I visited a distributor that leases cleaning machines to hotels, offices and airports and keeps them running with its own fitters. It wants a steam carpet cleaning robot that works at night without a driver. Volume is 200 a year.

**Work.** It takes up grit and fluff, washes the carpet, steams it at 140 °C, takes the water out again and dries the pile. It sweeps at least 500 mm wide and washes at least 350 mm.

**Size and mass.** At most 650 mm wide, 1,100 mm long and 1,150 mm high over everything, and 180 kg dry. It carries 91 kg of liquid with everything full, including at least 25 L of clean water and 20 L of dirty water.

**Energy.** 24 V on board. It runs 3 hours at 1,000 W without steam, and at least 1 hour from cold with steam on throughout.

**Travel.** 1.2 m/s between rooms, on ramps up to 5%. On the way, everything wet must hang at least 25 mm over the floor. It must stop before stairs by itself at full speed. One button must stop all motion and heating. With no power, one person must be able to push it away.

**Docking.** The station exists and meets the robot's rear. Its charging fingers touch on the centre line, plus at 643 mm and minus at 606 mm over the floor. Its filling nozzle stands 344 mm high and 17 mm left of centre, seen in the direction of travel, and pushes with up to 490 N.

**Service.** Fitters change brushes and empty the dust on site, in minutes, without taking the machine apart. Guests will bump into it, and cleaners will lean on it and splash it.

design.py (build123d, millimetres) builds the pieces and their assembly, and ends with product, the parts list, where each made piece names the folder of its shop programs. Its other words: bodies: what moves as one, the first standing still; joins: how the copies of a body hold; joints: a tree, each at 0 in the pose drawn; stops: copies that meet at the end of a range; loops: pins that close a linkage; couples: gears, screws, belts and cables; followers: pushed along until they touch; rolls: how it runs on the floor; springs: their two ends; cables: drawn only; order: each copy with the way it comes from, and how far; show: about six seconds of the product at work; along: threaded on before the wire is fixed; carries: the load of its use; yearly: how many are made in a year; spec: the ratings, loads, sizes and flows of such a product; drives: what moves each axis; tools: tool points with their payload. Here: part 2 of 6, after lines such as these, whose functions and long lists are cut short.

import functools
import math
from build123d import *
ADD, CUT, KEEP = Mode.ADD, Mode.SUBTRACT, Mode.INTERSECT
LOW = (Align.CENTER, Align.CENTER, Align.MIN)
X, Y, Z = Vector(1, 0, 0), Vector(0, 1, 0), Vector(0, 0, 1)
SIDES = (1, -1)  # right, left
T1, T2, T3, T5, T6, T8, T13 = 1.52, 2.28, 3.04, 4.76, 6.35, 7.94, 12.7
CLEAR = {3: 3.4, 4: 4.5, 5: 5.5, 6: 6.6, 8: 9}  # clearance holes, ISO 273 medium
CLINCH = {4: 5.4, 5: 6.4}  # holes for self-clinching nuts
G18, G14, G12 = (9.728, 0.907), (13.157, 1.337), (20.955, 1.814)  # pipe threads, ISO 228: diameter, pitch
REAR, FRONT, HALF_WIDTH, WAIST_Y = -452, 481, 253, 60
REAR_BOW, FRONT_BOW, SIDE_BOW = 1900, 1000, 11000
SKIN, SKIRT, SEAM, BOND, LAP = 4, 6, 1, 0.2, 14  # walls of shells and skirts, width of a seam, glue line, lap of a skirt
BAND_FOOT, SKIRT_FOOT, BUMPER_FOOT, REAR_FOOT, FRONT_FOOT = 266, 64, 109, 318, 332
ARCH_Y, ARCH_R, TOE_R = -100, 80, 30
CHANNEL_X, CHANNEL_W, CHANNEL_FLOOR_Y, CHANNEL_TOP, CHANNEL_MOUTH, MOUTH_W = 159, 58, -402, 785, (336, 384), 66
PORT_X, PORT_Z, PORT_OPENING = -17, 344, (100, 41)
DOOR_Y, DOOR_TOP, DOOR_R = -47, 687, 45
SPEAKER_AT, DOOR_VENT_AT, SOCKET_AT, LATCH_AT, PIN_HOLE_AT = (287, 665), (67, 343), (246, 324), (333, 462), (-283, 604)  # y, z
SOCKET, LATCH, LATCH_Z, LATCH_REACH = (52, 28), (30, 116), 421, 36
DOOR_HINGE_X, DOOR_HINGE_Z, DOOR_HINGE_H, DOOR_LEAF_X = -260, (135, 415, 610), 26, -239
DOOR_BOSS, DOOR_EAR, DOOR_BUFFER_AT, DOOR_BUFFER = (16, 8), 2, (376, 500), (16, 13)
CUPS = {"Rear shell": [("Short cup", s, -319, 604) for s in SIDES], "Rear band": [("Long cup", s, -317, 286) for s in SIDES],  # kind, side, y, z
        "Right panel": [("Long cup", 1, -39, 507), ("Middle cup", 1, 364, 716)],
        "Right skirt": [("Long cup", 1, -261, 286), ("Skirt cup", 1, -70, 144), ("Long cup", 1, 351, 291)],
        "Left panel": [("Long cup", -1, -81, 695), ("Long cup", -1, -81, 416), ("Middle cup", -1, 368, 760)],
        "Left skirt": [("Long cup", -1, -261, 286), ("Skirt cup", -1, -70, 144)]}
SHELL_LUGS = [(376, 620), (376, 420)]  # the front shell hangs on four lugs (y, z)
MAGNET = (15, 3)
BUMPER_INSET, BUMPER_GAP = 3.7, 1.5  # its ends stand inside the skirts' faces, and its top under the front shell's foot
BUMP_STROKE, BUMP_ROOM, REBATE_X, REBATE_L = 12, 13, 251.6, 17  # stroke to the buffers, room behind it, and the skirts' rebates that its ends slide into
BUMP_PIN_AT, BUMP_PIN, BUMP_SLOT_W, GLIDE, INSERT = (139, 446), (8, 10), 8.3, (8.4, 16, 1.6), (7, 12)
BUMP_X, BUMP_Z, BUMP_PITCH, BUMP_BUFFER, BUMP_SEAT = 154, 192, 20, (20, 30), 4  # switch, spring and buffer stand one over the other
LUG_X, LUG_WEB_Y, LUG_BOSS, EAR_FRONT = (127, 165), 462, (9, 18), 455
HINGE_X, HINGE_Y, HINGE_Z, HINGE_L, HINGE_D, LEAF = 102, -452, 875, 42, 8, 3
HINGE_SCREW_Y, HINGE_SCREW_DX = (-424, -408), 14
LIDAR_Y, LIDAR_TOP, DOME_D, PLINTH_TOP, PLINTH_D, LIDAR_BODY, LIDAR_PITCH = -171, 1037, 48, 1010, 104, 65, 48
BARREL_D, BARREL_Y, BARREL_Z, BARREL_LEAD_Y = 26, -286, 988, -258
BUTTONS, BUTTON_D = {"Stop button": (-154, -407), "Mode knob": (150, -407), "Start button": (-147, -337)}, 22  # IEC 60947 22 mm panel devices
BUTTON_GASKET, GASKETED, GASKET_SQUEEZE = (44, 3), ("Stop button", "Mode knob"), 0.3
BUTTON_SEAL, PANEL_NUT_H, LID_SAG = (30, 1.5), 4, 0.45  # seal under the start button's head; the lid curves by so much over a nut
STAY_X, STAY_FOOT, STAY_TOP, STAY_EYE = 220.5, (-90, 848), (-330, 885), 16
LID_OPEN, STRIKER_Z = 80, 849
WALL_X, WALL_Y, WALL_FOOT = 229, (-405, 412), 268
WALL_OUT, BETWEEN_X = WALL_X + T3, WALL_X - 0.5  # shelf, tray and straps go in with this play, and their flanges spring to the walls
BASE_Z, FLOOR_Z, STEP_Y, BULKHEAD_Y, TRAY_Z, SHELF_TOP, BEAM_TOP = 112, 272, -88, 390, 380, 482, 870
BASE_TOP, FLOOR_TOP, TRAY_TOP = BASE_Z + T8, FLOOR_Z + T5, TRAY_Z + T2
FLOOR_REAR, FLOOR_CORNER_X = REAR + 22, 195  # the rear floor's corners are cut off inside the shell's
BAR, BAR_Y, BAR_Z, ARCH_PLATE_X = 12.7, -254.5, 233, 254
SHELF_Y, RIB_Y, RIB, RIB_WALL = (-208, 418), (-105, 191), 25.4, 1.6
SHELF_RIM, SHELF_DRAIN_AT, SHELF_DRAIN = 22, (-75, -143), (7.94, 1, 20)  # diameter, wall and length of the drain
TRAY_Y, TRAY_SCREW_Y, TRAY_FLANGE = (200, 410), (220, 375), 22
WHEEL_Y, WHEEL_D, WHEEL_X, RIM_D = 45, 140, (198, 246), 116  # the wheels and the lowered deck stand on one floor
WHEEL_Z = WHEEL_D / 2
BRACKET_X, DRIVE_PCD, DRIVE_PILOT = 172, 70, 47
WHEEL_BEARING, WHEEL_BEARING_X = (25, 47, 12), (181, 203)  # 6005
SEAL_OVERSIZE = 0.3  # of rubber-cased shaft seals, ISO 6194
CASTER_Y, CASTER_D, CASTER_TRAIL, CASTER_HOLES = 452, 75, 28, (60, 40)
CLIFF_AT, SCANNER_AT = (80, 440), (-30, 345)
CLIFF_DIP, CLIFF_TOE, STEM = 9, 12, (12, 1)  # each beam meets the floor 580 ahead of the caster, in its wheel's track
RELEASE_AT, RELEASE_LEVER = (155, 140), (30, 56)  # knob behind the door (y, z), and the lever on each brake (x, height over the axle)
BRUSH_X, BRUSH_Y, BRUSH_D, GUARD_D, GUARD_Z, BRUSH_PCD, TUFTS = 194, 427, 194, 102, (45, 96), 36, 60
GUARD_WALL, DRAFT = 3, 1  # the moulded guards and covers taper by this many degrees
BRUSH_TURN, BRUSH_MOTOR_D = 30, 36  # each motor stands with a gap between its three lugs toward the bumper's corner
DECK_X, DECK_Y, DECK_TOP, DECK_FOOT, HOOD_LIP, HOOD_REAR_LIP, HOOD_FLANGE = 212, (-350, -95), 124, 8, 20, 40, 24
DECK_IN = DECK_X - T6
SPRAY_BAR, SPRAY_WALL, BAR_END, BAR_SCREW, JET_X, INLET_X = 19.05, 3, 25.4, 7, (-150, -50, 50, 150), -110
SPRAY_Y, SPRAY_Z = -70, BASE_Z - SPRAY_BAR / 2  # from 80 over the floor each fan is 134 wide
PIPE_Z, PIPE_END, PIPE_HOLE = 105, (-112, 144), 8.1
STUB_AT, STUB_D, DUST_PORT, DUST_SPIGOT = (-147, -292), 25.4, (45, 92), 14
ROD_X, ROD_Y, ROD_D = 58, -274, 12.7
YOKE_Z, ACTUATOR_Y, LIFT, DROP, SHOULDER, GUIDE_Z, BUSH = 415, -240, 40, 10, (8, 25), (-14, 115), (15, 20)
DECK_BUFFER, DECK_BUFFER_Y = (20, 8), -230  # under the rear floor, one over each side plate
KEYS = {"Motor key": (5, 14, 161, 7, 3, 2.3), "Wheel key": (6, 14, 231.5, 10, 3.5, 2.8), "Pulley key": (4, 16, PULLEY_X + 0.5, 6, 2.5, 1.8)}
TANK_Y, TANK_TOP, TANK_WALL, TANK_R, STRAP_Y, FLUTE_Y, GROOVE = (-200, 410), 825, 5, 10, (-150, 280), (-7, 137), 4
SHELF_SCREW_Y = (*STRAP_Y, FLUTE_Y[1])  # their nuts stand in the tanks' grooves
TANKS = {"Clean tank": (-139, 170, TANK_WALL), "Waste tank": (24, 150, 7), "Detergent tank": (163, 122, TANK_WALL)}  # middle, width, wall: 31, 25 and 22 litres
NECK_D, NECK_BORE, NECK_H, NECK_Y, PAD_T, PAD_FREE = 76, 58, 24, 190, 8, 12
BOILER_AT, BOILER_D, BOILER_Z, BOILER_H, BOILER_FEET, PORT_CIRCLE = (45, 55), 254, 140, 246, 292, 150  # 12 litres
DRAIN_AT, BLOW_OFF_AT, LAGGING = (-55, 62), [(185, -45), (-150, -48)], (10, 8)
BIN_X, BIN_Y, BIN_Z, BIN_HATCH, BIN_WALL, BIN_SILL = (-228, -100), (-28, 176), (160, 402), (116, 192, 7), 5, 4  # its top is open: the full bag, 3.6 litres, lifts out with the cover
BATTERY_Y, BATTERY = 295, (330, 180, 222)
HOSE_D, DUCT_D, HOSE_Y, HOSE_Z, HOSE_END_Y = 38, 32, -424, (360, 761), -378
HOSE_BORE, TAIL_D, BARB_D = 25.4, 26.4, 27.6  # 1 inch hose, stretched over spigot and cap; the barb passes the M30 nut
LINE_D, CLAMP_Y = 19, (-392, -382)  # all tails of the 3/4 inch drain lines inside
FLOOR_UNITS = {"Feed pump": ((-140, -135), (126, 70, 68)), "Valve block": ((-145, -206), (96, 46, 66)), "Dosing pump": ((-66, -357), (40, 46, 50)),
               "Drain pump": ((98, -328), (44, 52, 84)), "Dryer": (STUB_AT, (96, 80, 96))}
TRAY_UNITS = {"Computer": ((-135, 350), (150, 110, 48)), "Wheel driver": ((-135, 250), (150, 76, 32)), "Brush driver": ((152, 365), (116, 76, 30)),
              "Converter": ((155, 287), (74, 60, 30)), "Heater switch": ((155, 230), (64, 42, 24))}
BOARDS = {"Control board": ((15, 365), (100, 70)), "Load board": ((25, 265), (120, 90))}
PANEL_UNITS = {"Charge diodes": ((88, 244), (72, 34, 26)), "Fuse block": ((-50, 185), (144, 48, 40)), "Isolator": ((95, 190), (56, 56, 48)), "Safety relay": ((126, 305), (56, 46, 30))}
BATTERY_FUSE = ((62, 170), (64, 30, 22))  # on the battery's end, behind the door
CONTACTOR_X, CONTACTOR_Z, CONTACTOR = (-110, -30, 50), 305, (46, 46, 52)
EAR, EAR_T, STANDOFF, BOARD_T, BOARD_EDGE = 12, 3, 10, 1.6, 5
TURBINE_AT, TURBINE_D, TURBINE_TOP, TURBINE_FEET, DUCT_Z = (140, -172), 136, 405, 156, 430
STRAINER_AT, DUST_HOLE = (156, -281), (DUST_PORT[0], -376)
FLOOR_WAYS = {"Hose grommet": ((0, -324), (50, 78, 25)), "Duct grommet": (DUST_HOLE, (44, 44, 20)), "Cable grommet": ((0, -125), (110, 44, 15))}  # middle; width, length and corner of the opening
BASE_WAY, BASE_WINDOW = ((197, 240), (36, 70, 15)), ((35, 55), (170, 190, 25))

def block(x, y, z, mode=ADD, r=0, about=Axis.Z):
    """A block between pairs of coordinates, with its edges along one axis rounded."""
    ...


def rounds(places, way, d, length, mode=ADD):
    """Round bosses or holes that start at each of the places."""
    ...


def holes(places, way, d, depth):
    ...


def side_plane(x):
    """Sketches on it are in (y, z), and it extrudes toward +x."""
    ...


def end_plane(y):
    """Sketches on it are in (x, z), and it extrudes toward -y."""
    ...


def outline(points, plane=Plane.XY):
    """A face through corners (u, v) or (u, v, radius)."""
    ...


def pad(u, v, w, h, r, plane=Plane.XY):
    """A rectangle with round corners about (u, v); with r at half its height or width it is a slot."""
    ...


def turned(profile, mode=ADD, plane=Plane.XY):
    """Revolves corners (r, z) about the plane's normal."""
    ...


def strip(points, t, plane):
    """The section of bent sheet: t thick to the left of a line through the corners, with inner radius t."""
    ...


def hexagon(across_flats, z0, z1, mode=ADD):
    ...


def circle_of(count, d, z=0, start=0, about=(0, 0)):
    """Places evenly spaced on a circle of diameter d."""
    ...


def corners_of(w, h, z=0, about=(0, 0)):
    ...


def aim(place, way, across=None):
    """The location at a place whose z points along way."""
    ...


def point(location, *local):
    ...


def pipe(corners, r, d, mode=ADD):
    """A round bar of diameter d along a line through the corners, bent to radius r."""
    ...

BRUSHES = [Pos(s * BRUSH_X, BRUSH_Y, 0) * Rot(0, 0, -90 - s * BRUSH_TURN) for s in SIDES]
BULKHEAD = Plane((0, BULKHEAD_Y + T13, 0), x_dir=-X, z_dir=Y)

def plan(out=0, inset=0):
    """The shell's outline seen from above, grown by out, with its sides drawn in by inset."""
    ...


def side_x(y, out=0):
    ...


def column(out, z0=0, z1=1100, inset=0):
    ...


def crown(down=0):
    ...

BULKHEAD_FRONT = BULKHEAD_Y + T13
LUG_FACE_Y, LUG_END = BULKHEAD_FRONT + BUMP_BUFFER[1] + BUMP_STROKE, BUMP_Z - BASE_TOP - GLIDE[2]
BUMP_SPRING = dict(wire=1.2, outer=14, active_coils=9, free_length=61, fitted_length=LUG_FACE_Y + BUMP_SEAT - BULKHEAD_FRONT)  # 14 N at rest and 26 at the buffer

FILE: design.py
def make_bumper_lug():
    """An upright rib in the bumper: a boss for a pin at each end, and between them a face for switch, spring and buffer."""
    (x, y), (rim, height) = BUMP_PIN_AT, LUG_BOSS
    with BuildPart() as p:
        block(LUG_X, (LUG_WEB_Y, FRONT), (-LUG_END, LUG_END))
        block((2 * BUMP_X - LUG_X[1], LUG_X[1]), (LUG_FACE_Y, FRONT), (-1.5 * BUMP_PITCH, 1.5 * BUMP_PITCH), r=2, about=Axis.X)
        for s in SIDES:
            block(LUG_X, (y - rim, FRONT), (s * (LUG_END - height), s * LUG_END))
            holes([(x, y, s * LUG_END)], -s * Z, INSERT[0], INSERT[1] + 1)
        holes([(BUMP_X, LUG_FACE_Y, 0)], Y, BUMP_SPRING["outer"] + 0.6, BUMP_SEAT)
        add(column(BOND - 0.05, -100, 100, BUMPER_INSET), mode=KEEP)
    return p.part


def pin_slot(side, z):
    """A bumper's pin rests against the front end of its slot."""
    (x, y), d = BUMP_PIN_AT, BUMP_PIN[0]
    return pad(side * x, y - BUMP_ROOM / 2, BUMP_SLOT_W, d + BUMP_ROOM, d, Plane.XY.offset(z))


def make_bumper_ear():
    x = BUMP_PIN_AT[0]
    with BuildPart() as p:
        extrude(outline([(x - 14, BULKHEAD_FRONT), (x + 14, BULKHEAD_FRONT), (x + 14, EAR_FRONT, 8), (x - 14, EAR_FRONT, 8)], Plane.XY.offset(-T8 / 2)), T8)
        extrude(pin_slot(1, -T8 / 2), T8, mode=CUT)
    return p.part


def make_bumper_pin():
    return shoulder_screw(*BUMP_PIN)


def heat_set_insert(thread, d, length):
    with BuildPart() as p:
        turned([(thread / 2, 0), (d / 2, 0), (d / 2, -length), (thread / 2, -length)])
    return p.part


def make_bumper_insert():
    return heat_set_insert(6, *INSERT)


def make_glide_washer():
    return ring(*GLIDE)


def make_bumper_spring():
    return coil(BUMP_SPRING)


def stud_buffer(d, height):
    with BuildPart() as p:
        turned([(0, -10), (3, -10), (3, 0), (d / 2, 0), (d / 2, height, 2), (0, height)])
    return p.part


def make_bumper_buffer():
    return stud_buffer(*BUMP_BUFFER)


def make_bump_switch():
    """It is set by its thread, so that it opens after 2 of the bumper's stroke, and locked by its nut."""
    r = STEM[0] / 2
    with BuildPart() as p:
        hexagon(17, 9, 16)
        turned([(0, -10), (r, -10), (r, 9), (8, 9), (8, 26), (0, 26)])
        holes([(0, 0, 8 - BUMP_ROOM)], Z, 8.1, BUMP_ROOM + 3)
        holes([(0, 0, 8)], Z, 6.1, 18)
    return p.part


def make_switch_plunger():
    tip = LUG_FACE_Y - BULKHEAD_FRONT
    with BuildPart() as p:
        turned([(0, 8), (4, 8), (4, 11), (3, 11), (3, tip, 2), (0, tip)])
    return p.part


def make_drain_hose():
    corners = [(0, HOSE_END_Y - 2, HOSE_Z[0]), (0, HOSE_Y, HOSE_Z[0]), (0, HOSE_Y, HOSE_Z[1])]
    with BuildPart() as p:
        pipe(corners, 26, HOSE_D)
        pipe(corners, 26, HOSE_BORE, CUT)
    return p.part


def make_hose_cap():
    with BuildPart() as p:
        turned([(0, -16), (12, -16), (BARB_D / 2, -11), (TAIL_D / 2, -11), (TAIL_D / 2, 0), (16, 0), (16, 11), (13, 14), (0, 14)])
        rounds([(0, -14, 7)], -Y, 4, 4)
    return p.part


def make_hose_clip():
    with BuildPart() as p:
        block((-12, 12), (10, CHANNEL_FLOOR_Y - HOSE_Y - 0.02), (0, 9))
        rounds([(0, 0, 0)], Z, 39, 9)
        holes([(0, 0, 0)], Z, 32.1, 9)
        block((-15.25, 15.25), (-20, 0), (0, 9), CUT)
        block((-20, 20), (-20, -7), (0, 9), CUT)
    return p.part


SPIGOT_D, SPIGOT_NUT = HOSE_D - 8, 6


def make_drain_spigot():
    """z = 0 is the end of the hose, which lies toward -z; y is up."""
    corners = [(0, 0, -18), (0, 0, 30), (0, 44, 30)]
    with BuildPart() as p:
        pipe(corners, 17, SPIGOT_D)
        rounds([(0, 0, SPIGOT_NUT + T3)], Z, SPIGOT_D + 10, 3)
        turned([(12, -18), (BARB_D / 2, -12), (TAIL_D / 2, -12), (TAIL_D / 2, -1), (16, -1), (16, -18)], CUT)
        pipe(corners, 17, 20, CUT)
        holes([corners[-1]], -Y, G12[0], 12)
    return p.part


def line_tail(z):
    """A barbed tail for the drain lines that ends at z."""
    r = LINE_D / 2
    return [(r, z - 20), (r, z - 6), (r + 0.5, z - 6), (r - 0.5, z)]


def make_spigot_tail():
    with BuildPart() as p:
        fitting(G12, 10, 27, line_tail(27))
        holes([(0, 0, -10)], Z, LINE_D - 4, 37)
    return p.part


def make_drain_valve():
    with BuildPart() as p:
        fitting(G12, 10, 27, [(13, 7), (13, 36), *line_tail(56)])
        block((-48, -10), (-13, 13), (9, 35), r=4, about=Axis.X)
        holes([(0, 0, -10)], Z, LINE_D - 4, 66)
    return p.part


def make_hose_clamp():
    """A spring band, with two ears for the pliers."""
    r, width = HOSE_D / 2, CLAMP_Y[1] - CLAMP_Y[0]
    with BuildPart() as p:
        Cylinder(r + 1, width, align=LOW)
        for s in SIDES:
            block((r - 2, r + 8), (s * 5, s * 6.2), (0, width))
        holes([(0, 0, 0)], Z, HOSE_D - 0.4, width)
    return p.part


def make_spigot_nut():
    with BuildPart() as p:
        hexagon(36, 0, SPIGOT_NUT)
        holes([(0, 0, 0)], Z, SPIGOT_D, SPIGOT_NUT)
    return p.part


def make_spigot_bracket():
    foot = FLOOR_TOP - HOSE_Z[0]
    with BuildPart() as p:
        extrude(outline([(-24, foot), (24, foot), (24, 24, 12), (-24, 24, 12)], Plane.XY.offset(SPIGOT_NUT)), T3)
        holes([(0, 0, SPIGOT_NUT)], Z, SPIGOT_D + 0.4, T3)
    return p.part


PORT_BACK_Y, PORT_WALL, PORT_SCREW_X = -416, 3, 36


def make_port_box():
    w, h = PORT_OPENING
    with BuildPart() as p:
        extrude(pad(0, 0, w + 10, h + 10, 9, end_plane(PORT_WALL)), 31, dir=-Y)
        extrude(pad(0, 0, w + 4, h + 4, 6, end_plane(0)), 31, dir=-Y, mode=CUT)
        holes([(0, 0, 0)], Y, 13.6, PORT_WALL)
        holes([(s * PORT_SCREW_X, 0, 0) for s in SIDES], Y, CLEAR[4], PORT_WALL)
    return p.part


def make_port_bracket():
    """It stands close behind the water port, and takes the push of docking to the floor."""
    foot = FLOOR_TOP - PORT_Z
    with BuildPart() as p:
        extrude(outline([(-50, foot), (50, foot), (50, 24, 10), (-50, 24, 10)], end_plane(PORT_WALL)), T6, dir=Y)
        holes([(0, PORT_WALL, 0)], Y, 26, T6)
        holes([(s * PORT_SCREW_X, PORT_WALL, 0) for s in SIDES], Y, 4, T6)
    return p.part


PORT_RING, PORT_GLAND = (13, 2), (16.4, 2.7)  # O-ring ISO 3601, squeezed 19% on the valve's plain neck, and its recess


def make_water_port():
    r, (gland, depth) = G14[0] / 2, PORT_GLAND
    with BuildPart() as p:
        turned([(r, depth), (gland / 2, depth), (gland / 2, 0.4), (gland / 2 + 0.4, 0), (19, 0), (19, 17), (17, 19), (10, 19), (9, 18), (9, 11), (r, 11)])
    return p.part


def make_port_ring():
    bore, cord = PORT_RING
    with BuildPart() as p:
        Torus((bore + cord) / 2, cord / 2)
    return p.part


def make_inlet_valve():
    """It lets water in from its thread to its tail. Its neck is plain as far as the O-ring reaches."""
    with BuildPart() as p:
        fitting(G14, PORT_WALL + 11, 19, [(8, 7), (8, 22), (4.5, 23), (4.5, 32)])
        holes([(0, 0, -PORT_WALL - 11)], Z, 6, 50)
    return p.part


# ---------------------------------------------------------------- Door
def make_door_hinge():
    """The leaf on the frame, with the pin and the outer knuckles."""
    x, h = -WALL_OUT - DOOR_HINGE_X, DOOR_HINGE_H / 2
    with BuildPart() as p:
        block((0, x), (-2.4, -0.4), (-h, h))
        block((x - 2, x), (-13.5, -0.4), (-h, h))
        rounds([(0, 0, -h)], Z, 6, 2 * h)
        block((-4, 4), (-4, 4), (-6.2, 6.2), CUT)
        rounds([(0, 0, -h)], Z, 3, 2 * h)
        holes([(x - 2, -8.5, s * 7) for s in SIDES], X, CLEAR[4], 2)
    return p.part


def make_door_leaf():
    x, h = DOOR_LEAF_X - DOOR_HINGE_X, DOOR_HINGE_H / 2
    with BuildPart() as p:
        block((0, 6), (0.4, 2.4), (-6, 6))
        block((5, x + 2), (0.4, 2.4), (-h, h))
        block((x, x + 2), (0.4, 30), (-h, h))
        rounds([(0, 0, -6)], Z, 6, 12)
        holes([(0, 0, -6)], Z, 3.1, 12)
        holes([(x, 20, s * 7) for s in SIDES], X, 4, 2)
    return p.part


def door_pad(out, reach):
    with BuildPart() as p:
        block((-270, DOOR_LEAF_X), (DOOR_Y + 6, DOOR_Y + reach), (-18, 18), r=3, about=Axis.X)
        add(column(out - BOND, -30, 30), mode=KEEP)
        holes([(DOOR_LEAF_X, DOOR_Y + 20, s * 7) for s in SIDES], -X, 2.8, 20)
    return p.part


def make_door_pad():
    return door_pad(-SKIN, 44)


def make_skirt_pad():
    """It ends short of the tyre."""
    return door_pad(BOND, 34)


def door_seat(y, z, out):
    """The place on the door's face whose z points into the robot and whose y is up."""
    inward = Vector(SIDE_BOW, WAIST_Y - y).normalized()
    return aim((-side_x(y, out), y, z), inward, Z.cross(inward))


LATCH_EARS = [(0, LATCH_AT[1] - LATCH_Z + s * (LATCH[1] + DOOR_BOSS[0] + 2) / 2, SKIN + BOND + DOOR_BOSS[1]) for s in SIDES]
SOCKET_EARS = [(s * (SOCKET[0] + DOOR_BOSS[0] + 2) / 2, -10, SKIRT + BOND + DOOR_BOSS[1]) for s in SIDES]


def door_ears(places):
    """The two ears by which a unit is screwed to the back of the door."""
    (x0, y0, z), (x1, y1, _) = places
    extrude(pad((x0 + x1) / 2, (y0 + y1) / 2, abs(x1 - x0) + 14, abs(y1 - y0) + 14, 3, Plane.XY.offset(z)), DOOR_EAR)
    holes(places, Z, 3.9, DOOR_EAR)


def make_door_boss():
    size, height = DOOR_BOSS
    with BuildPart() as p:
        extrude(pad(0, 0, size, size, 3), height)
        holes([(0, 0, 0)], Z, 2.8, height)
    return p.part


def make_latch():
    """A flush swing handle; z points into the robot from the door's face, y is up from the cam's shaft."""
    y, depth = LATCH_AT[1] - LATCH_Z, LATCH_EARS[0][2] + DOOR_EAR
    with BuildPart() as p:
        extrude(pad(0, y, *LATCH, 4.9), depth)
        door_ears(LATCH_EARS)
        extrude(pad(0, y + 12, 22, 82, 5), 3, mode=CUT)
        extrude(pad(0, y + 4, 15, 88, 7.5, Plane.XY.offset(-1.5)), 5)
        rounds([(0, 0, -2.5)], Z, 19, 3)
        holes([(0, 0, 4)], Z, 10.1, depth - 4)
    return p.part


def make_latch_cam():
    z = side_x(LATCH_AT[0]) - WALL_X + 0.1 - (LATCH_REACH - 9) * (LATCH_AT[0] - WAIST_Y) / SIDE_BOW
    with BuildPart() as p:
        rounds([(0, 0, 4.1)], Z, 10, z - 4)
        extrude(pad(LATCH_REACH / 2 - 4.5, 0, LATCH_REACH + 9, 18, 9, Plane.XY.offset(z)), 3)
    return p.part


def make_door_buffer():
    d, height = DOOR_BUFFER
    with BuildPart() as p:
        turned([(0, 0), (d / 2, 0), (6.7, -height), (0, -height)])
    return p.part


def make_charge_socket():
    with BuildPart() as p:
        extrude(pad(0, 0, *SOCKET, 3.9), 22)
        door_ears(SOCKET_EARS)
        extrude(pad(0, 0, SOCKET[0] - 12, SOCKET[1] - 10, 2), 12, mode=CUT)
        rounds([(s * 9, 0, 4) for s in SIDES], Z, 6, 8)
    return p.part


# ---------------------------------------------------------------- Fittings of the lid
def make_lid_hinge():
    """The tongue on the frame, with the pin."""
    with BuildPart() as p:
        block((-8, 8), (0, 16), (-LEAF, 0))
        block((-8, 8), (14, HINGE_SCREW_Y[1] - HINGE_Y + 8), (BEAM_TOP - HINGE_Z, 0))
        rounds([(-8, 0, 0)], X, HINGE_D, 16)
        rounds([(-HINGE_L / 2, 0, 0)], X, 4, HINGE_L)
        holes([(0, y - HINGE_Y, -5) for y in HINGE_SCREW_Y], Z, 4, 6)
    return p.part


def make_lid_leaf():
    with BuildPart() as p:
        block((-HINGE_L / 2, HINGE_L / 2), (0, HINGE_SCREW_Y[1] - HINGE_Y + 4), (1, 1 + LEAF))
        rounds([(-HINGE_L / 2, 0, 0)], X, HINGE_D, HINGE_L)
        block((-8.2, 8.2), (-5, 6), (-5, 5), CUT)
        holes([(-HINGE_L / 2, 0, 0)], X, 4.1, HINGE_L)
        holes([(s * HINGE_SCREW_DX, HINGE_SCREW_Y[1] - HINGE_Y - 4, 0) for s in SIDES], Z, CLEAR[4], 5)
    return p.part


LEAF_SCREWS = [(a * HINGE_X + b * HINGE_SCREW_DX, HINGE_SCREW_Y[1] - 4, HINGE_Z + 1) for a in SIDES for b in SIDES]


def hinge_block(side):
    z, x = HINGE_Z + 1 + LEAF, side * HINGE_X
    with BuildPart() as p:
        block((x - 22, x + 22), (-434, -402), (z, 911), r=4)
        add(crown(SKIN + 0.05), mode=KEEP)
        holes([(u, v, z) for u, v, _ in LEAF_SCREWS if u * side > 0], Z, 3.4, 14)
    return p.part


def make_right_hinge_block():
    return hinge_block(1)


def make_left_hinge_block():
    return hinge_block(-1)


FORK_X, FORK_CHEEKS = STAY_X - STAY_EYE / 2 - 0.5, (10, 6)


def make_stay_lug():
    """A fork, so that the stay's pivot is held at both ends."""
    (y, z), x, gap = STAY_TOP, FORK_X, STAY_EYE + 3.3
    with BuildPart() as p:
        extrude(outline([(y - 10, z - 10), (y + 10, z - 10), (y + 24, z + 5), (y + 24, z + 52), (y - 24, z + 52), (y - 24, z + 5)], side_plane(x - 34)), 34 + gap + FORK_CHEEKS[1])
        block((x, x + gap), (y - 24, y + 24), (z - 10, z + 10), CUT)
        block((x - 34, x - FORK_CHEEKS[0]), (y - 24, y + 24), (z - 10, z + 22), CUT)
        add(crown(SKIN + 0.05), mode=KEEP)
        holes([(x - 34, y, z)], X, CLEAR[5], 70)
    return p.part


STAY = aim((STAY_X, *STAY_FOOT), Vector(0, *STAY_TOP) - Vector(0, *STAY_FOOT), X)
STAY_L = math.dist(STAY_TOP, STAY_FOOT)
_open = Vector(0, STAY_TOP[0] - HINGE_Y, STAY_TOP[1] - HINGE_Z).rotate(Axis.X, LID_OPEN) + Vector(0, HINGE_Y, HINGE_Z)
STAY_STROKE = math.dist((_open.Y, _open.Z), STAY_FOOT) - STAY_L


def stay_eye(z):
    rounds([(-STAY_EYE / 2, 0, z)], X, 17, STAY_EYE)
    holes([(-STAY_EYE / 2, 0, z)], X, 9.1, STAY_EYE)

def make_stay_tube():
    end = 40 + STAY_STROKE
    with BuildPart() as p:
        turned([(0, 0), (4, 0), (4, 14), (7.5, 18), (7.5, end + 14), (3.05, end + 14), (3.05, end), (6, end), (6, 24), (0, 24)])
        stay_eye(0)
    return p.part


def make_stay_rod():
    with BuildPart() as p:
        turned([(0, 32), (5.95, 32), (5.95, 40), (3, 40), (3, STAY_L), (0, STAY_L)])
        stay_eye(STAY_L)
    return p.part


def make_stay_pivot():
    with BuildPart() as p:
        turned([(2.5, 0), (4.2, 0), (4.5, 0.3), (4.5, STAY_EYE + 1), (6.35, STAY_EYE + 1), (6.35, STAY_EYE + 3), (2.5, STAY_EYE + 3)])
    return p.part


CATCH_AT, BUFFER_AT = (TANKS["Waste tank"][0] + 24, STRAP_Y[1]), (TANKS["Waste tank"][0] - 26, STRAP_Y[1])
STRAP_TOP, STUD_L = TANK_TOP - GROOVE + PAD_T + T2, 4.8


def make_striker():
    x, y = TANKS["Waste tank"][0], STRAP_Y[1]
    with BuildPart() as p:
        block((x - 42, x + 42), (y - 15, y + 15), (STRIKER_Z, 920), r=5)
        block((x - 38, x + 38), (y - 11, y + 20), (STRIKER_Z + 6, 878), CUT)
        add(crown(SKIN + 0.05), mode=KEEP)
        holes([(*CATCH_AT, STRIKER_Z)], Z, MAGNET[0] + 0.2, MAGNET[1])
    return p.part


def make_magnet():
    with BuildPart() as p:
        Cylinder(MAGNET[0] / 2, MAGNET[1], align=LOW)
    return p.part


def make_buffer():
    with BuildPart() as p:
        turned([(0, -STUD_L), (2.5, -STUD_L), (2.5, 0), (10, 0), (8, STRIKER_Z - STRAP_TOP), (0, STRIKER_Z - STRAP_TOP)])
    return p.part


def make_lid_catch():
    with BuildPart() as p:
        turned([(0, -STUD_L), (2.5, -STUD_L), (2.5, 0), (10, 0), (10, STRIKER_Z - STRAP_TOP - 0.4), (0, STRIKER_Z - STRAP_TOP - 0.4)])
    return p.part


LIDAR_SCREWS = corners_of(LIDAR_PITCH, LIDAR_PITCH, PLINTH_TOP - 2, (0, LIDAR_Y))


def make_plinth():
    r = PLINTH_D / 2
    with BuildPart() as p:
        turned([(0, 970), (r + 8, 970), (r + 8, 992), (r + 2, 1000), (r - 1, PLINTH_TOP, 3), (29, PLINTH_TOP), (29, PLINTH_TOP + 6, 1), (0, PLINTH_TOP + 6)], plane=Plane((0, LIDAR_Y, 0)))
        rounds([(0, BARREL_Y, BARREL_Z)], Vector(0, 1, 0.1), BARREL_D, 78)
        add(crown(-0.1), mode=CUT)
        extrude(pad(0, LIDAR_Y, LIDAR_BODY + 1, LIDAR_BODY + 1, 6, Plane.XY.offset(PLINTH_TOP - 5)), -40, mode=CUT)
        holes([(0, LIDAR_Y, PLINTH_TOP - 6)], Z, DOME_D + 1, 20)
        holes([(0, BARREL_Y, BARREL_Z)], Vector(0, 1, 0.1), 14.2, 36)
        holes([(0, BARREL_LEAD_Y, BARREL_Z)], -Z, 13, 20)
        holes(LIDAR_SCREWS, -Z, CLEAR[3], 4)
        holes(LIDAR_SCREWS, Z, 6.4, 3)
    return p.part


def make_lidar():
    with BuildPart() as p:
        extrude(pad(0, 0, LIDAR_BODY, LIDAR_BODY, 6), -34)
        holes(corners_of(LIDAR_PITCH, LIDAR_PITCH), -Z, 3, 8)
        top = LIDAR_TOP - PLINTH_TOP + 5
        turned([(0, 0), (DOME_D / 2, 0), (DOME_D / 2, top, DOME_D / 2 - 0.5), (0, top)])
    return p.part


def make_colour_camera():
    with BuildPart() as p:
        turned([(0, 0.6), (4, 0.6), (4, 0), (7, 0), (7, 12), (0, 12)])
    return p.part


def panel_device(head):
    turned([(0, -38), (10, -38), (10, -14), (BUTTON_D / 2, -14), (BUTTON_D / 2, 0), *head])


def make_stop_button():
    with BuildPart() as p:
        panel_device([(15, 0), (15, 1.5), (21, 2.5), (21, 12), (19.5, 13), (19.5, 18, 3), (0, 19)])
    return p.part


def make_mode_knob():
    with BuildPart() as p:
        panel_device([(15, 0), (15, 2), (12, 3), (12, 9), (16, 10), (16, 22), (13.5, 23), (13.5, 28, 1.5), (0, 28)])
    return p.part


def make_start_button():
    with BuildPart() as p:
        panel_device([(16, 0), (15, 4), (11, 4), (11, 7, 1), (0, 7)])
    return p.part


def make_button_gasket():
    with BuildPart() as p:
        (d, t), r = BUTTON_GASKET, BUTTON_D / 2 + 0.1
        turned([(r, 0), (d / 2, 0), (d / 2, t, 1.5), (r, t)])
    return p.part


def make_button_seal():
    return ring(BUTTON_D + 0.2, *BUTTON_SEAL)


def make_panel_nut():
    with BuildPart() as p:
        hexagon(26, 0, PANEL_NUT_H)
        holes([(0, 0, 0)], Z, BUTTON_D, PANEL_NUT_H)
    return p.part


# ---------------------------------------------------------------- Frame
def ears_of(unit, z):
    """The two screws of a bought unit, in ears at opposite corners."""
    (x, y), (w, d, _) = unit
    return [(x + s * (w + EAR) / 2, y + s * max(d / 2 - 12, 0), z) for s in SIDES]


def board_holes(name, z):
    middle, (w, d) = BOARDS[name]
    return corners_of(w - 2 * BOARD_EDGE, d - 2 * BOARD_EDGE, z, middle)


def on_bulkhead(places):
    return [BULKHEAD.from_local_coords(p) for p in places]


CONTACTORS = [((x, CONTACTOR_Z), CONTACTOR) for x in CONTACTOR_X]
BATTERY_SCREWS = [(-BATTERY[0] / 2 - 12, BATTERY_Y + s * 60, BASE_TOP + T2 + EAR_T) for s in SIDES]
BOILER_SCREWS = circle_of(4, BOILER_FEET, BOILER_Z + T8, 45, BOILER_AT)
CASTER_SCREWS = corners_of(*CASTER_HOLES, BASE_Z - 3, (0, CASTER_Y))
SCANNER_SCREWS = [(SCANNER_AT[0], SCANNER_AT[1] + s * 30, BASE_Z - EAR_T) for s in SIDES]
BRUSH_SCREWS = [point(brush, *p) for brush in BRUSHES for p in circle_of(3, BRUSH_PCD, GUARD_Z[1] - GUARD_WALL)]
BAR_X = DECK_IN - BAR_END
SPRAY_SCREWS = [(s * (BAR_X + BAR_SCREW), SPRAY_Y, BASE_Z - SPRAY_BAR) for s in SIDES]
BUMP_SWITCHES, BUMP_SPRINGS, BUMP_BUFFERS = ([(s * BUMP_X, BULKHEAD_FRONT, BUMP_Z + k * BUMP_PITCH) for s in SIDES] for k in (-1, 0, 1))
FUSE_SEAT = aim((-BATTERY[0] / 2, *BATTERY_FUSE[0]), -X, Z)  # in the battery's coordinates
FUSE_SCREWS = [point(FUSE_SEAT, *at) for at in ears_of(((0, 0), BATTERY_FUSE[1]), 0)]
GUIDE_SCREWS = [p for s in SIDES for p in circle_of(3, 35, FLOOR_TOP + 6, 90, (s * ROD_X, ROD_Y))]
DECK_BUFFERS = [(s * (DECK_X - T6 / 2), DECK_BUFFER_Y, FLOOR_Z) for s in SIDES]
ACTUATOR_SCREWS = corners_of(54, 50, FLOOR_TOP + 5, (0, ACTUATOR_Y + 30))
TURBINE_SCREWS = circle_of(3, TURBINE_FEET, FLOOR_TOP + 7, 30, TURBINE_AT)
STRAINER_SCREWS = [(STRAINER_AT[0] + s * 25, STRAINER_AT[1], FLOOR_TOP + EAR_T) for s in SIDES]
PORT_SCREWS = [(PORT_X + s * PORT_SCREW_X, PORT_BACK_Y, PORT_Z) for s in SIDES]
HINGE_SCREWS = [(s * HINGE_X, y, BEAM_TOP - T3) for s in SIDES for y in HINGE_SCREW_Y]
DOOR_HINGE_SCREWS = [(-WALL_OUT - 2, DOOR_Y - 8.5, z + s * 7) for z in DOOR_HINGE_Z for s in SIDES]
SHELF_SCREW_Z, TRAY_SCREW_Z, STRAP_SCREW_Z = SHELF_TOP + 11, TRAY_Z - 11, STRAP_TOP + 10


def make_base_plate():
    x, (y0, y1) = WALL_X + 9, (WHEEL_Y - 67, WHEEL_Y + 67)
    half = [(x, STEP_Y, 3), (x, y0, 3), (190, y0, 6), (190, y1, 6), (x, y1, 3), (x, FRONT, 0)]
    with BuildPart() as p:
        extrude(outline(half + [(-u, v, r) for u, v, r in reversed(half)], Plane.XY.offset(BASE_Z)), T8)
        add(Pos(0, -BUMP_ROOM, 0) * Solid.extrude(plan(-1, BUMPER_INSET), (0, 0, BASE_TOP)), mode=KEEP)
        block((-44, 44), (CASTER_Y, FRONT), (BASE_Z, BASE_TOP), r=6)  # the nose for the caster stands in the bumper's notch
        extrude(Sketch([pin_slot(s, BASE_Z) for s in SIDES]), T8, mode=CUT)
        for middle, size in (BASE_WAY, BASE_WINDOW):
            extrude(pad(*middle, *size, Plane.XY.offset(BASE_Z)), T8, mode=CUT)
        for places, d in ((BATTERY_SCREWS + BOILER_SCREWS + CASTER_SCREWS, 6), (SPRAY_SCREWS, 5), (SCANNER_SCREWS, 4), (BRUSH_SCREWS, 4.8), (BLOW_OFF_AT, G18[0]), ([(INLET_X, SPRAY_Y)], 24),
                          ([(s * BRUSH_X, BRUSH_Y) for s in SIDES], 22.2), ([(s * CLIFF_AT[0], CLIFF_AT[1]) for s in SIDES], STEM[0] + 0.3)):
            holes([(u, v, BASE_Z) for u, v, *_ in places], Z, d, T8)
    return p.part


def side_wall(side):
    rear, front = WALL_Y
    door = [(BATTERY_Y - 99, BASE_TOP), (BATTERY_Y - 99, 356, 8), (BATTERY_Y + 95, 356, 8), (BATTERY_Y + 95, BASE_TOP)] if side < 0 else []
    edge = [(STEP_Y, BASE_TOP), (WHEEL_Y - 67, BASE_TOP), (WHEEL_Y - 67, 148, 20), (WHEEL_Y + 67, 148, 20), (WHEEL_Y + 67, BASE_TOP), *door, (front, BASE_TOP), (front, 800, 8),
            (300, 851, 10), (-160, BEAM_TOP - T3, 30), (rear, BEAM_TOP - T3), (rear, WALL_FOOT, 4),
            (BAR_Y - 11, WALL_FOOT, 4), (BAR_Y - 11, BAR_Z - 11, 4), (BAR_Y + 11, BAR_Z - 11, 4), (BAR_Y + 11, WALL_FOOT, 4), (STEP_Y, WALL_FOOT, 8)]
    windows = [((-380, -105), (310, 448)), ((-272, -105), (506, 812)), ((-15, 340), (506, 795)), ((205, 360), (383, 459)), ((-385, -338), (495, 830))]
    windows += [((-45, 177), (176, 448)), ((125, 177), (150, 200)), ((205, 330), (145, 350))] if side > 0 else [((BIN_Y[0] - 1, BIN_Y[1] + 1), (BIN_Z[0] + BIN_SILL, 459))]
    x = side * WALL_X
    with BuildPart() as p:
        extrude(outline(edge, side_plane(x)), T3, dir=side * X)
        for y, z in windows:
            block((-300, 300), y, z, CUT, 6, Axis.X)
        block((-300, 300), (BAR_Y - BAR / 2 - 0.1, BAR_Y + BAR / 2 + 0.1), (BAR_Z - BAR / 2 - 0.1, BAR_Z + BAR / 2 + 0.1), CUT)
        clinched = [(y, z) for cups in CUPS.values() for _, s, y, z in cups if s == side] + SHELL_LUGS
        through = [*((y, SHELF_SCREW_Z) for y in SHELF_SCREW_Y), *((y, TRAY_SCREW_Z) for y in TRAY_SCREW_Y), *((y, STRAP_SCREW_Z) for y in STRAP_Y), *[STAY_FOOT] * (side > 0)]
        holes([(x, *at) for at in clinched], side * X, CLINCH[5], T3)
        holes([(x, *at) for at in through], side * X, CLEAR[5], T3)
        holes([(x, *PIN_HOLE_AT)], side * X, 3, T3)
        if side < 0:
            holes([(x, y, z) for _, y, z in DOOR_HINGE_SCREWS], -X, CLINCH[4], T3)
            holes([(x, *RELEASE_AT)], -X, STEM[0] + 0.3, T3)
    return p.part


def make_right_wall():
    return side_wall(1)


def make_left_wall():
    return side_wall(-1)


def make_rear_floor():
    with BuildPart() as p:
        extrude(strip([(FLOOR_REAR, FLOOR_Z), (STEP_Y, FLOOR_Z), (STEP_Y, BASE_TOP)], T5, side_plane(-WALL_X)), 2 * WALL_X, dir=X)
        for s in SIDES:
            extrude(outline([(s * FLOOR_CORNER_X, FLOOR_REAR), (s * WALL_X, FLOOR_REAR), (s * WALL_X, WALL_Y[0])], Plane.XY.offset(FLOOR_Z)), T5, mode=CUT)
        four = GUIDE_SCREWS + STRAINER_SCREWS + [at for unit in FLOOR_UNITS.values() for at in ears_of(unit, 0)]
        for places, d in ((four, 4), (ACTUATOR_SCREWS + TURBINE_SCREWS, 5), (DECK_BUFFERS, 6), ([(s * ROD_X, ROD_Y) for s in SIDES], 24.3),
                          ([STUB_AT], 34), ([STRAINER_AT], 32), ([TURBINE_AT], 70)):
            holes([(at[0], at[1], FLOOR_Z) for at in places], Z, d, T5)
        for middle, size in FLOOR_WAYS.values():
            extrude(pad(*middle, *size, Plane.XY.offset(FLOOR_Z)), T5, mode=CUT)
    return p.part


def grommet(way, t=T5):
    """A rubber sleeve, a little larger than its opening in a plate t thick, with a lip on top and a bead beneath."""
    w, d, r = way[1]
    with BuildPart() as p:
        for grow, z, height, mode in ((0.3, 0, -t, ADD), (3, 0, 2, ADD), (1, -t, -1.2, ADD), (-2, 2, -t - 4, CUT)):
            extrude(pad(0, 0, w + 2 * grow, d + 2 * grow, r + grow, Plane.XY.offset(z)), height, mode=mode)
    return p.part


def make_hose_grommet():
    return grommet(FLOOR_WAYS["Hose grommet"])


def make_duct_grommet():
    return grommet(FLOOR_WAYS["Duct grommet"])


def make_cable_grommet():
    return grommet(FLOOR_WAYS["Cable grommet"])


def make_base_grommet():
    return grommet(BASE_WAY, T8)


def make_bulkhead():
    with BuildPart() as p:
        block((-WALL_X, WALL_X), (BULKHEAD_Y, BULKHEAD_Y + T13), (BASE_TOP, 345))
        for s in SIDES:
            block((s * 165, s * 212), (BULKHEAD_Y, BULKHEAD_Y + T13), (140, 325), CUT, 12, Axis.Y)
        holes(on_bulkhead([at for unit in [*PANEL_UNITS.values(), *CONTACTORS] for at in ears_of(unit, 0)]), -Y, 4, 9)
        holes(BUMP_SWITCHES, -Y, STEM[0], T13)
        holes(BUMP_SPRINGS + BUMP_BUFFERS, -Y, 6, T13)
    return p.part


def make_hinge_beam():
    rear, front = REAR + 17, -376
    with BuildPart() as p:
        extrude(outline([(-WALL_OUT, front), (-WALL_OUT, WALL_Y[0]), (-190, rear, 10), (190, rear, 10), (WALL_OUT, WALL_Y[0]), (WALL_OUT, front)], Plane.XY.offset(BEAM_TOP - T3)), T3)
        extrude(strip([(front - 5, BEAM_TOP - T3), (front + T3, BEAM_TOP - T3), (front + T3, BEAM_TOP - 30)], T3, side_plane(-205)), 410, dir=X)
        block((-86, 86), (rear - 20, -402), (BEAM_TOP - T3, BEAM_TOP), CUT, 10)
        holes(HINGE_SCREWS, Z, CLEAR[4], T3)
    return p.part


def make_cross_bar():
    with BuildPart() as p:
        block((-ARCH_PLATE_X, ARCH_PLATE_X), (-BAR / 2, BAR / 2), (-BAR / 2, BAR / 2))
    return p.part


def make_arch_plate():
    y0, z0, top = BAR_Y - BAR / 2, BAR_Z - BAR / 2, BAND_FOOT - 1.5
    with BuildPart() as p:
        extrude(outline([(y0, z0), (ARCH_Y - 14, z0), (ARCH_Y - 48, top, 60), (y0 + 34, top, 50), (y0, z0 + BAR)], side_plane(-T3 / 2)), T3)
    return p.part


def make_wheel_bracket():
    """z runs along the axle and y is up."""
    top = BASE_Z - WHEEL_Z
    with BuildPart() as p:
        extrude(outline([(-64, top), (-44, -44, 30), (44, -44, 30), (64, top)], Plane.XY.offset(BRACKET_X)), T6)
        holes([(0, 0, BRACKET_X)], Z, DRIVE_PILOT + 0.3, T6)
        holes(circle_of(4, DRIVE_PCD, BRACKET_X, 45), Z, CLEAR[6], T6)
    return p.part


def make_battery_tray():
    (w, d, _), z = BATTERY, BASE_TOP
    y0, y1 = BATTERY_Y - d / 2 - 1 - T2, BATTERY_Y + d / 2 + 1 + T2
    with BuildPart() as p:
        extrude(strip([(y0, z + 26), (y0, z), (y1, z), (y1, z + 26)], T2, side_plane(-w / 2 - 24)), w + 22, dir=X)
        extrude(strip([(0, z), (w / 2 + 1 + T2, z), (w / 2 + 1 + T2, z + 26)], T2, end_plane(y1 - 8)), y1 - y0 - 16, dir=-Y)
        holes([(x, y, z) for x, y, _ in BATTERY_SCREWS], Z, 7, T2)
    return p.part


def make_bin_stand():
    """A tray on the left wall: two cheeks and a back hold the bin, and the wall's sill keeps it in."""
    y0, y1, back, z = BIN_Y[0] - 1 - T2, BIN_Y[1] + 1 + T2, BIN_X[1] + 1 + T2, BIN_Z[0] - T2
    with BuildPart() as p:
        extrude(strip([(y0, z + 50), (y0, z), (y1, z), (y1, z + 50)], T2, side_plane(-WALL_X)), back + WALL_X - 6, dir=X)
        extrude(strip([(-WALL_X, z), (back, z), (back, z + 26)], T2, end_plane(y1 - 8)), y1 - y0 - 16, dir=-Y)
    return p.part


def tray(top, y, lips, flange, screw_y, screw_z):
    """A sheet between the walls: lips (rear, front) up at the ends, and a flange up or down at each side."""
    z, x = top - T2, BETWEEN_X
    rear, front = ([(end, z + lip)] * bool(lip) for end, lip in zip(y, lips))
    extrude(strip([*rear, (y[0], z), (y[1], z), *front], T2, side_plane(6 - x)), 2 * x - 12, dir=X)
    across = [(-x, z + flange), (-x, z), (x, z), (x, z + flange)] if flange > 0 else [(x, top + flange), (x, top), (-x, top), (-x, top + flange)]
    extrude(strip(across, T2, end_plane(y[1] - 7)), y[1] - y[0] - 14, dir=-Y)
    for s in SIDES:
        holes([(s * x, v, screw_z) for v in screw_y], -s * X, CLINCH[5], T2)


def make_shelf():
    """A pan under all tanks, which leads spills past the electrics to the floor."""
    # The gaps at its corners are welded shut
    with BuildPart() as p:
        tray(SHELF_TOP, (SHELF_Y[0] - T2, SHELF_Y[1] + T2), (SHELF_RIM, SHELF_RIM), SHELF_RIM, SHELF_SCREW_Y, SHELF_SCREW_Z)
        holes([(*SHELF_DRAIN_AT, SHELF_TOP)], -Z, PIPE_HOLE, T2)
    return p.part


def make_shelf_drain():
    d, t, length = SHELF_DRAIN
    return ring(d - 2 * t, d, length)


def make_shelf_rib():
    with BuildPart() as p:
        block((7 - WALL_X, WALL_X - 7), (-RIB / 2, RIB / 2), (-RIB, 0), r=2 * RIB_WALL, about=Axis.X)
        block((-WALL_X, WALL_X), (RIB_WALL - RIB / 2, RIB / 2 - RIB_WALL), (RIB_WALL - RIB, -RIB_WALL), CUT, RIB_WALL, Axis.X)
    return p.part


def make_electronics_tray():
    with BuildPart() as p:
        tray(TRAY_TOP, TRAY_Y, (62, 0), -TRAY_FLANGE, TRAY_SCREW_Y, TRAY_SCREW_Z)
        holes([at for unit in TRAY_UNITS.values() for at in ears_of(unit, TRAY_Z)], Z, CLINCH[4], T2)
        holes([at for name in BOARDS for at in board_holes(name, TRAY_Z)], Z, 4.2, T2)
        for x in (-120, 25, 150):
            block((x - 38, x + 38), (TRAY_Y[0] - 1, TRAY_Y[0] + 5), (TRAY_Z + 22, TRAY_Z + 50), CUT, 10, Axis.Y)
    return p.part


STRAP_W, STRAP_LIP, STRAP_FLANGE = 40, 14, 20


def make_tank_strap():
    """A channel across the tanks: its lips keep it straight against the foam, and under the lid's buffer and catch."""
    with BuildPart() as p:
        tray(STRAP_TOP, (-STRAP_W / 2, STRAP_W / 2), (STRAP_LIP, STRAP_LIP), STRAP_FLANGE, [0], STRAP_SCREW_Z)
        holes([(at[0], 0, STRAP_TOP) for at in (CATCH_AT, BUFFER_AT)], -Z, CLINCH[5], T2)
    return p.part


def make_strap_pad():
    """Foam between the strap and the tanks."""
    with BuildPart() as p:
        block((14 - WALL_X, WALL_X - 14), (-12.5, 12.5), (-PAD_FREE, 0))
        holes([(at[0], 0, 0) for at in (CATCH_AT, BUFFER_AT)], -Z, 10, PAD_FREE)
    return p.part


# ---------------------------------------------------------------- Wheel drives: z runs outward along the axle
FLANGE_X, SPINDLE_END, WEB_X, SLEEVE_X = BRACKET_X + T6, 239, 224, WHEEL_BEARING_X[1] + WHEEL_BEARING[2]


def key_seat(name):
    """The floor of a key's seat, on the +y side of its shaft."""
    width, length, middle, radius, depth, _ = KEYS[name]
    return pad(0, middle, width, length + width, width / 2, end_plane(radius - depth))


def hub_keyway(name, z):
    width, _, _, radius, _, depth = KEYS[name]
    block((-width / 2, width / 2), (0, radius + depth), z, CUT)


def key(name):
    width, length, middle, radius, depth, _ = KEYS[name]
    with BuildPart() as p:
        block((-width / 2, width / 2), (radius - depth, radius - depth + width), (middle - length / 2, middle + length / 2))
    return p.part


def make_drive_motor():
    """Planetary gearbox, brushless motor, brake and encoder in one case."""
    x, pilot = BRACKET_X, WHEEL_BEARING_X[0] - 0.2  # the pilot keeps the bearings in, with play
    with BuildPart() as p:
        turned([(0, 7), (27, 7), (28, 9), (28, 21), (35, 22), (35, 50), (39, 51), (39, 112), (36, 112), (36, 116), (40, 116), (40, x), (DRIVE_PILOT / 2 - 0.02, x),
                (DRIVE_PILOT / 2 - 0.02, pilot - 0.5), (DRIVE_PILOT / 2 - 0.5, pilot), (20, pilot), (20, x + 2), (12.05, x + 2), (12.05, 147.1), (16, 147.1), (16, 144), (0, 144)])
        holes(circle_of(4, DRIVE_PCD, x, 45), -Z, 6, 14)
        block((36, 52), (-12, 12), (62, 98), r=3)
        block((-5, 5), (33, RELEASE_LEVER[1] + 3), (RELEASE_LEVER[0] - 2, RELEASE_LEVER[0] + 2))
    return p.part


def make_release_knob():
    """A quarter turn pulls both brakes' levers, so that the robot can be pushed without power, and opens a contact that locks the drives out."""
    with BuildPart() as p:
        turned([(0, -36), (5, -36), (5, -16), (STEM[0] / 2, -16), (STEM[0] / 2, 0), (9, 0), (9, 5), (14, 6), (14, 16, 2), (0, 16)])
    return p.part


def make_drive_output():
    with BuildPart() as p:
        turned([(0, 144.1), (15.9, 144.1), (15.9, 147), (12, 147), (12, BRACKET_X + 2), (7.5, BRACKET_X + 2), (7.01, BRACKET_X + 1.5), (7.01, 148), (0, 148)])
        hub_keyway("Motor key", (148, BRACKET_X + 2))
    return p.part


def make_wheel_housing():
    r, seat = WHEEL_BEARING[1] / 2, SLEEVE_X
    with BuildPart() as p:
        turned([(r + 0.5, FLANGE_X), (41, FLANGE_X), (41, FLANGE_X + 8), (29, FLANGE_X + 8), (29, seat + 6), (28, seat + 7), (21, seat + 7), (21, seat), (r, seat), (r, FLANGE_X + 0.5)])
        holes(circle_of(4, DRIVE_PCD, FLANGE_X, 45), Z, CLEAR[6], 8)
    return p.part


def make_spindle():
    r, first, step = WHEEL_BEARING[0] / 2 + 0.004, WHEEL_BEARING_X[0], SLEEVE_X - 0.5  # seats k5
    with BuildPart() as p:
        turned([(0, 149), (6.5, 149), (7, 149.5), (7, first - 5), (15, first - 5), (15, first), (r, first), (r, step - 0.5), (r - 0.5, step), (10, step), (10, SPINDLE_END - 0.8), (9.5, SPINDLE_END - 0.3), (0, SPINDLE_END - 0.3)])
        holes([(0, 0, SPINDLE_END)], -Z, 8, 20)
        for name in ("Motor key", "Wheel key"):
            extrude(key_seat(name), 6, dir=Y, mode=CUT)
    return p.part


def make_motor_key():
    return key("Motor key")


def make_wheel_key():
    return key("Wheel key")


def ring(bore, outside, width, edge=0):
    with BuildPart() as p:
        turned([(bore / 2, 0), (outside / 2, 0), (outside / 2, width), (bore / 2, width)])
        if edge:
            chamfer(p.edges().filter_by(GeomType.CIRCLE), edge)
    return p.part


def make_bearing_spacer():
    return ring(WHEEL_BEARING[0] + 0.2, 31, WHEEL_BEARING_X[1] - WHEEL_BEARING_X[0] - WHEEL_BEARING[2])


def make_seal_sleeve():
    return ring(20.05, 30, WEB_X - SLEEVE_X, 0.5)


def make_wheel_bearing_inner():
    return ring(WHEEL_BEARING[0], 32, WHEEL_BEARING[2], 0.4)


def make_wheel_bearing_outer():
    return ring(32.2, *WHEEL_BEARING[1:], 0.4)

def make_wheel_seal():
    return ring(30, 42 + SEAL_OVERSIZE, 7, 0.4)


def make_wheel():
    (x0, x1), r = WHEEL_X, RIM_D / 2
    with BuildPart() as p:
        turned([(10.5, WEB_X), (r - 6, WEB_X), (r - 6, x0), (r - 1, x0), (r, x0 + 1), (r, x1), (17, x1), (16, x1 - 1), (16, SPINDLE_END),
                (10.01, SPINDLE_END), (10.01, WEB_X + 0.5)])
        hub_keyway("Wheel key", (WEB_X, SPINDLE_END))
    return p.part


def make_tyre():
    bore = RIM_D + 0.1  # with its glue line
    with BuildPart() as p:
        turned([(bore / 2, WHEEL_X[0]), (WHEEL_D / 2, WHEEL_X[0], 7), (WHEEL_D / 2, WHEEL_X[1], 7), (bore / 2, WHEEL_X[1])])
    return p.part


def make_wheel_washer():
    return ring(8.4, 24, 2)


# ---------------------------------------------------------------- Caster and floor sensors
def make_caster_plate():
    with BuildPart() as p:
        extrude(pad(0, 0, CASTER_HOLES[0] + 16, CASTER_HOLES[1] + 16, 6, Plane.XY.offset(BASE_Z)), -3)
        turned([(0, BASE_Z - 1), (24, BASE_Z - 1), (24, 101), (26, 99), (26, 96), (8, 96), (8, 90), (12, 90), (12, 87), (0, 87)])
        holes(corners_of(*CASTER_HOLES, BASE_Z), -Z, CLEAR[6], 3)
    return p.part


def make_caster_fork():
    y, z = -CASTER_TRAIL, CASTER_D / 2
    with BuildPart() as p:
        turned([(8.05, 95.95), (26, 95.95), (26, 84), (12.1, 84), (12.1, 90.05), (8.05, 90.05)])
        for s in SIDES:
            extrude(outline([(20, 85), (-20, 85), (y - 14, z + 12, 10), (y - 14, z - 13, 12), (y + 10, z - 13, 12), (20, 68, 10)], side_plane(s * 15.5)), 3, dir=s * X)
        turned([(25, 95.95), (28, 94, 1), (28, 91, 1), (25, 89)])
        rounds([(-26, y, z)], X, 10, 52)
        for s in SIDES:
            extrude(outline([at[:2] for at in circle_of(6, 19.6, about=(y, z))], side_plane(s * 18.5)), 6, dir=s * X)
            rounds([(s * 18.5, 8, 74)], s * X, 7, 1.5)
    return p.part


def make_caster_wheel():
    r = CASTER_D / 2
    with BuildPart() as p:
        turned([(5.05, -15.3), (10, -15.3), (10, -11), (r - 11, -11), (r - 10, -14), (r, -14, 6), (r, 14, 6), (r - 10, 14), (r - 11, 11), (10, 11), (10, 15.3), (5.05, 15.3)])
    return p.part


def make_cliff_sensor():
    with BuildPart() as p:
        block((-8, 8), (-8, 8), (-32, 0), r=2)
        rounds([(0, 0, 0)], Z, STEM[0], 16)
        holes([(0, 6, -22)], Y.rotate(Axis.X, -CLIFF_DIP), 10, 5)
    return p.part


def make_stem_nut():
    with BuildPart() as p:
        hexagon(17, 0, 4)
        holes([(0, 0, 0)], Z, STEM[0], 4)
    return p.part


def make_floor_scanner():
    with BuildPart() as p:
        block((-25, 25), (-37, 37), (-EAR_T, 0), r=4)
        block((-25, 25), (-24, 24), (-42, 0), r=4)
        turned([(0, -42), (21, -42), (18, -66, 4), (0, -66)])
        holes([(0, s * 30, 0) for s in SIDES], -Z, CLEAR[4], EAR_T)
    return p.part


# ---------------------------------------------------------------- Side brushes
def make_brush_motor():
    r, lugs = BRUSH_MOTOR_D / 2, circle_of(3, BRUSH_PCD, BASE_TOP)
    with BuildPart() as p:
        turned([(5.05, BASE_Z), (11, BASE_Z), (11, BASE_TOP), (r, BASE_TOP), (r, 158), (r - 0.5, 159), (r - 0.5, 228), (r - 2.5, 231), (0, 231), (0, 135), (5.05, 135)])
        rounds(lugs, Z, 9, 14)
        holes(lugs, Z, 4, 12)
    return p.part


def make_brush_shaft():
    with BuildPart() as p:
        turned([(0, 70), (4.5, 70), (5, 70.5), (5, 134.9), (0, 134.9)])
        block((4, 6), (-5, 5), (70, 90), CUT)
    return p.part
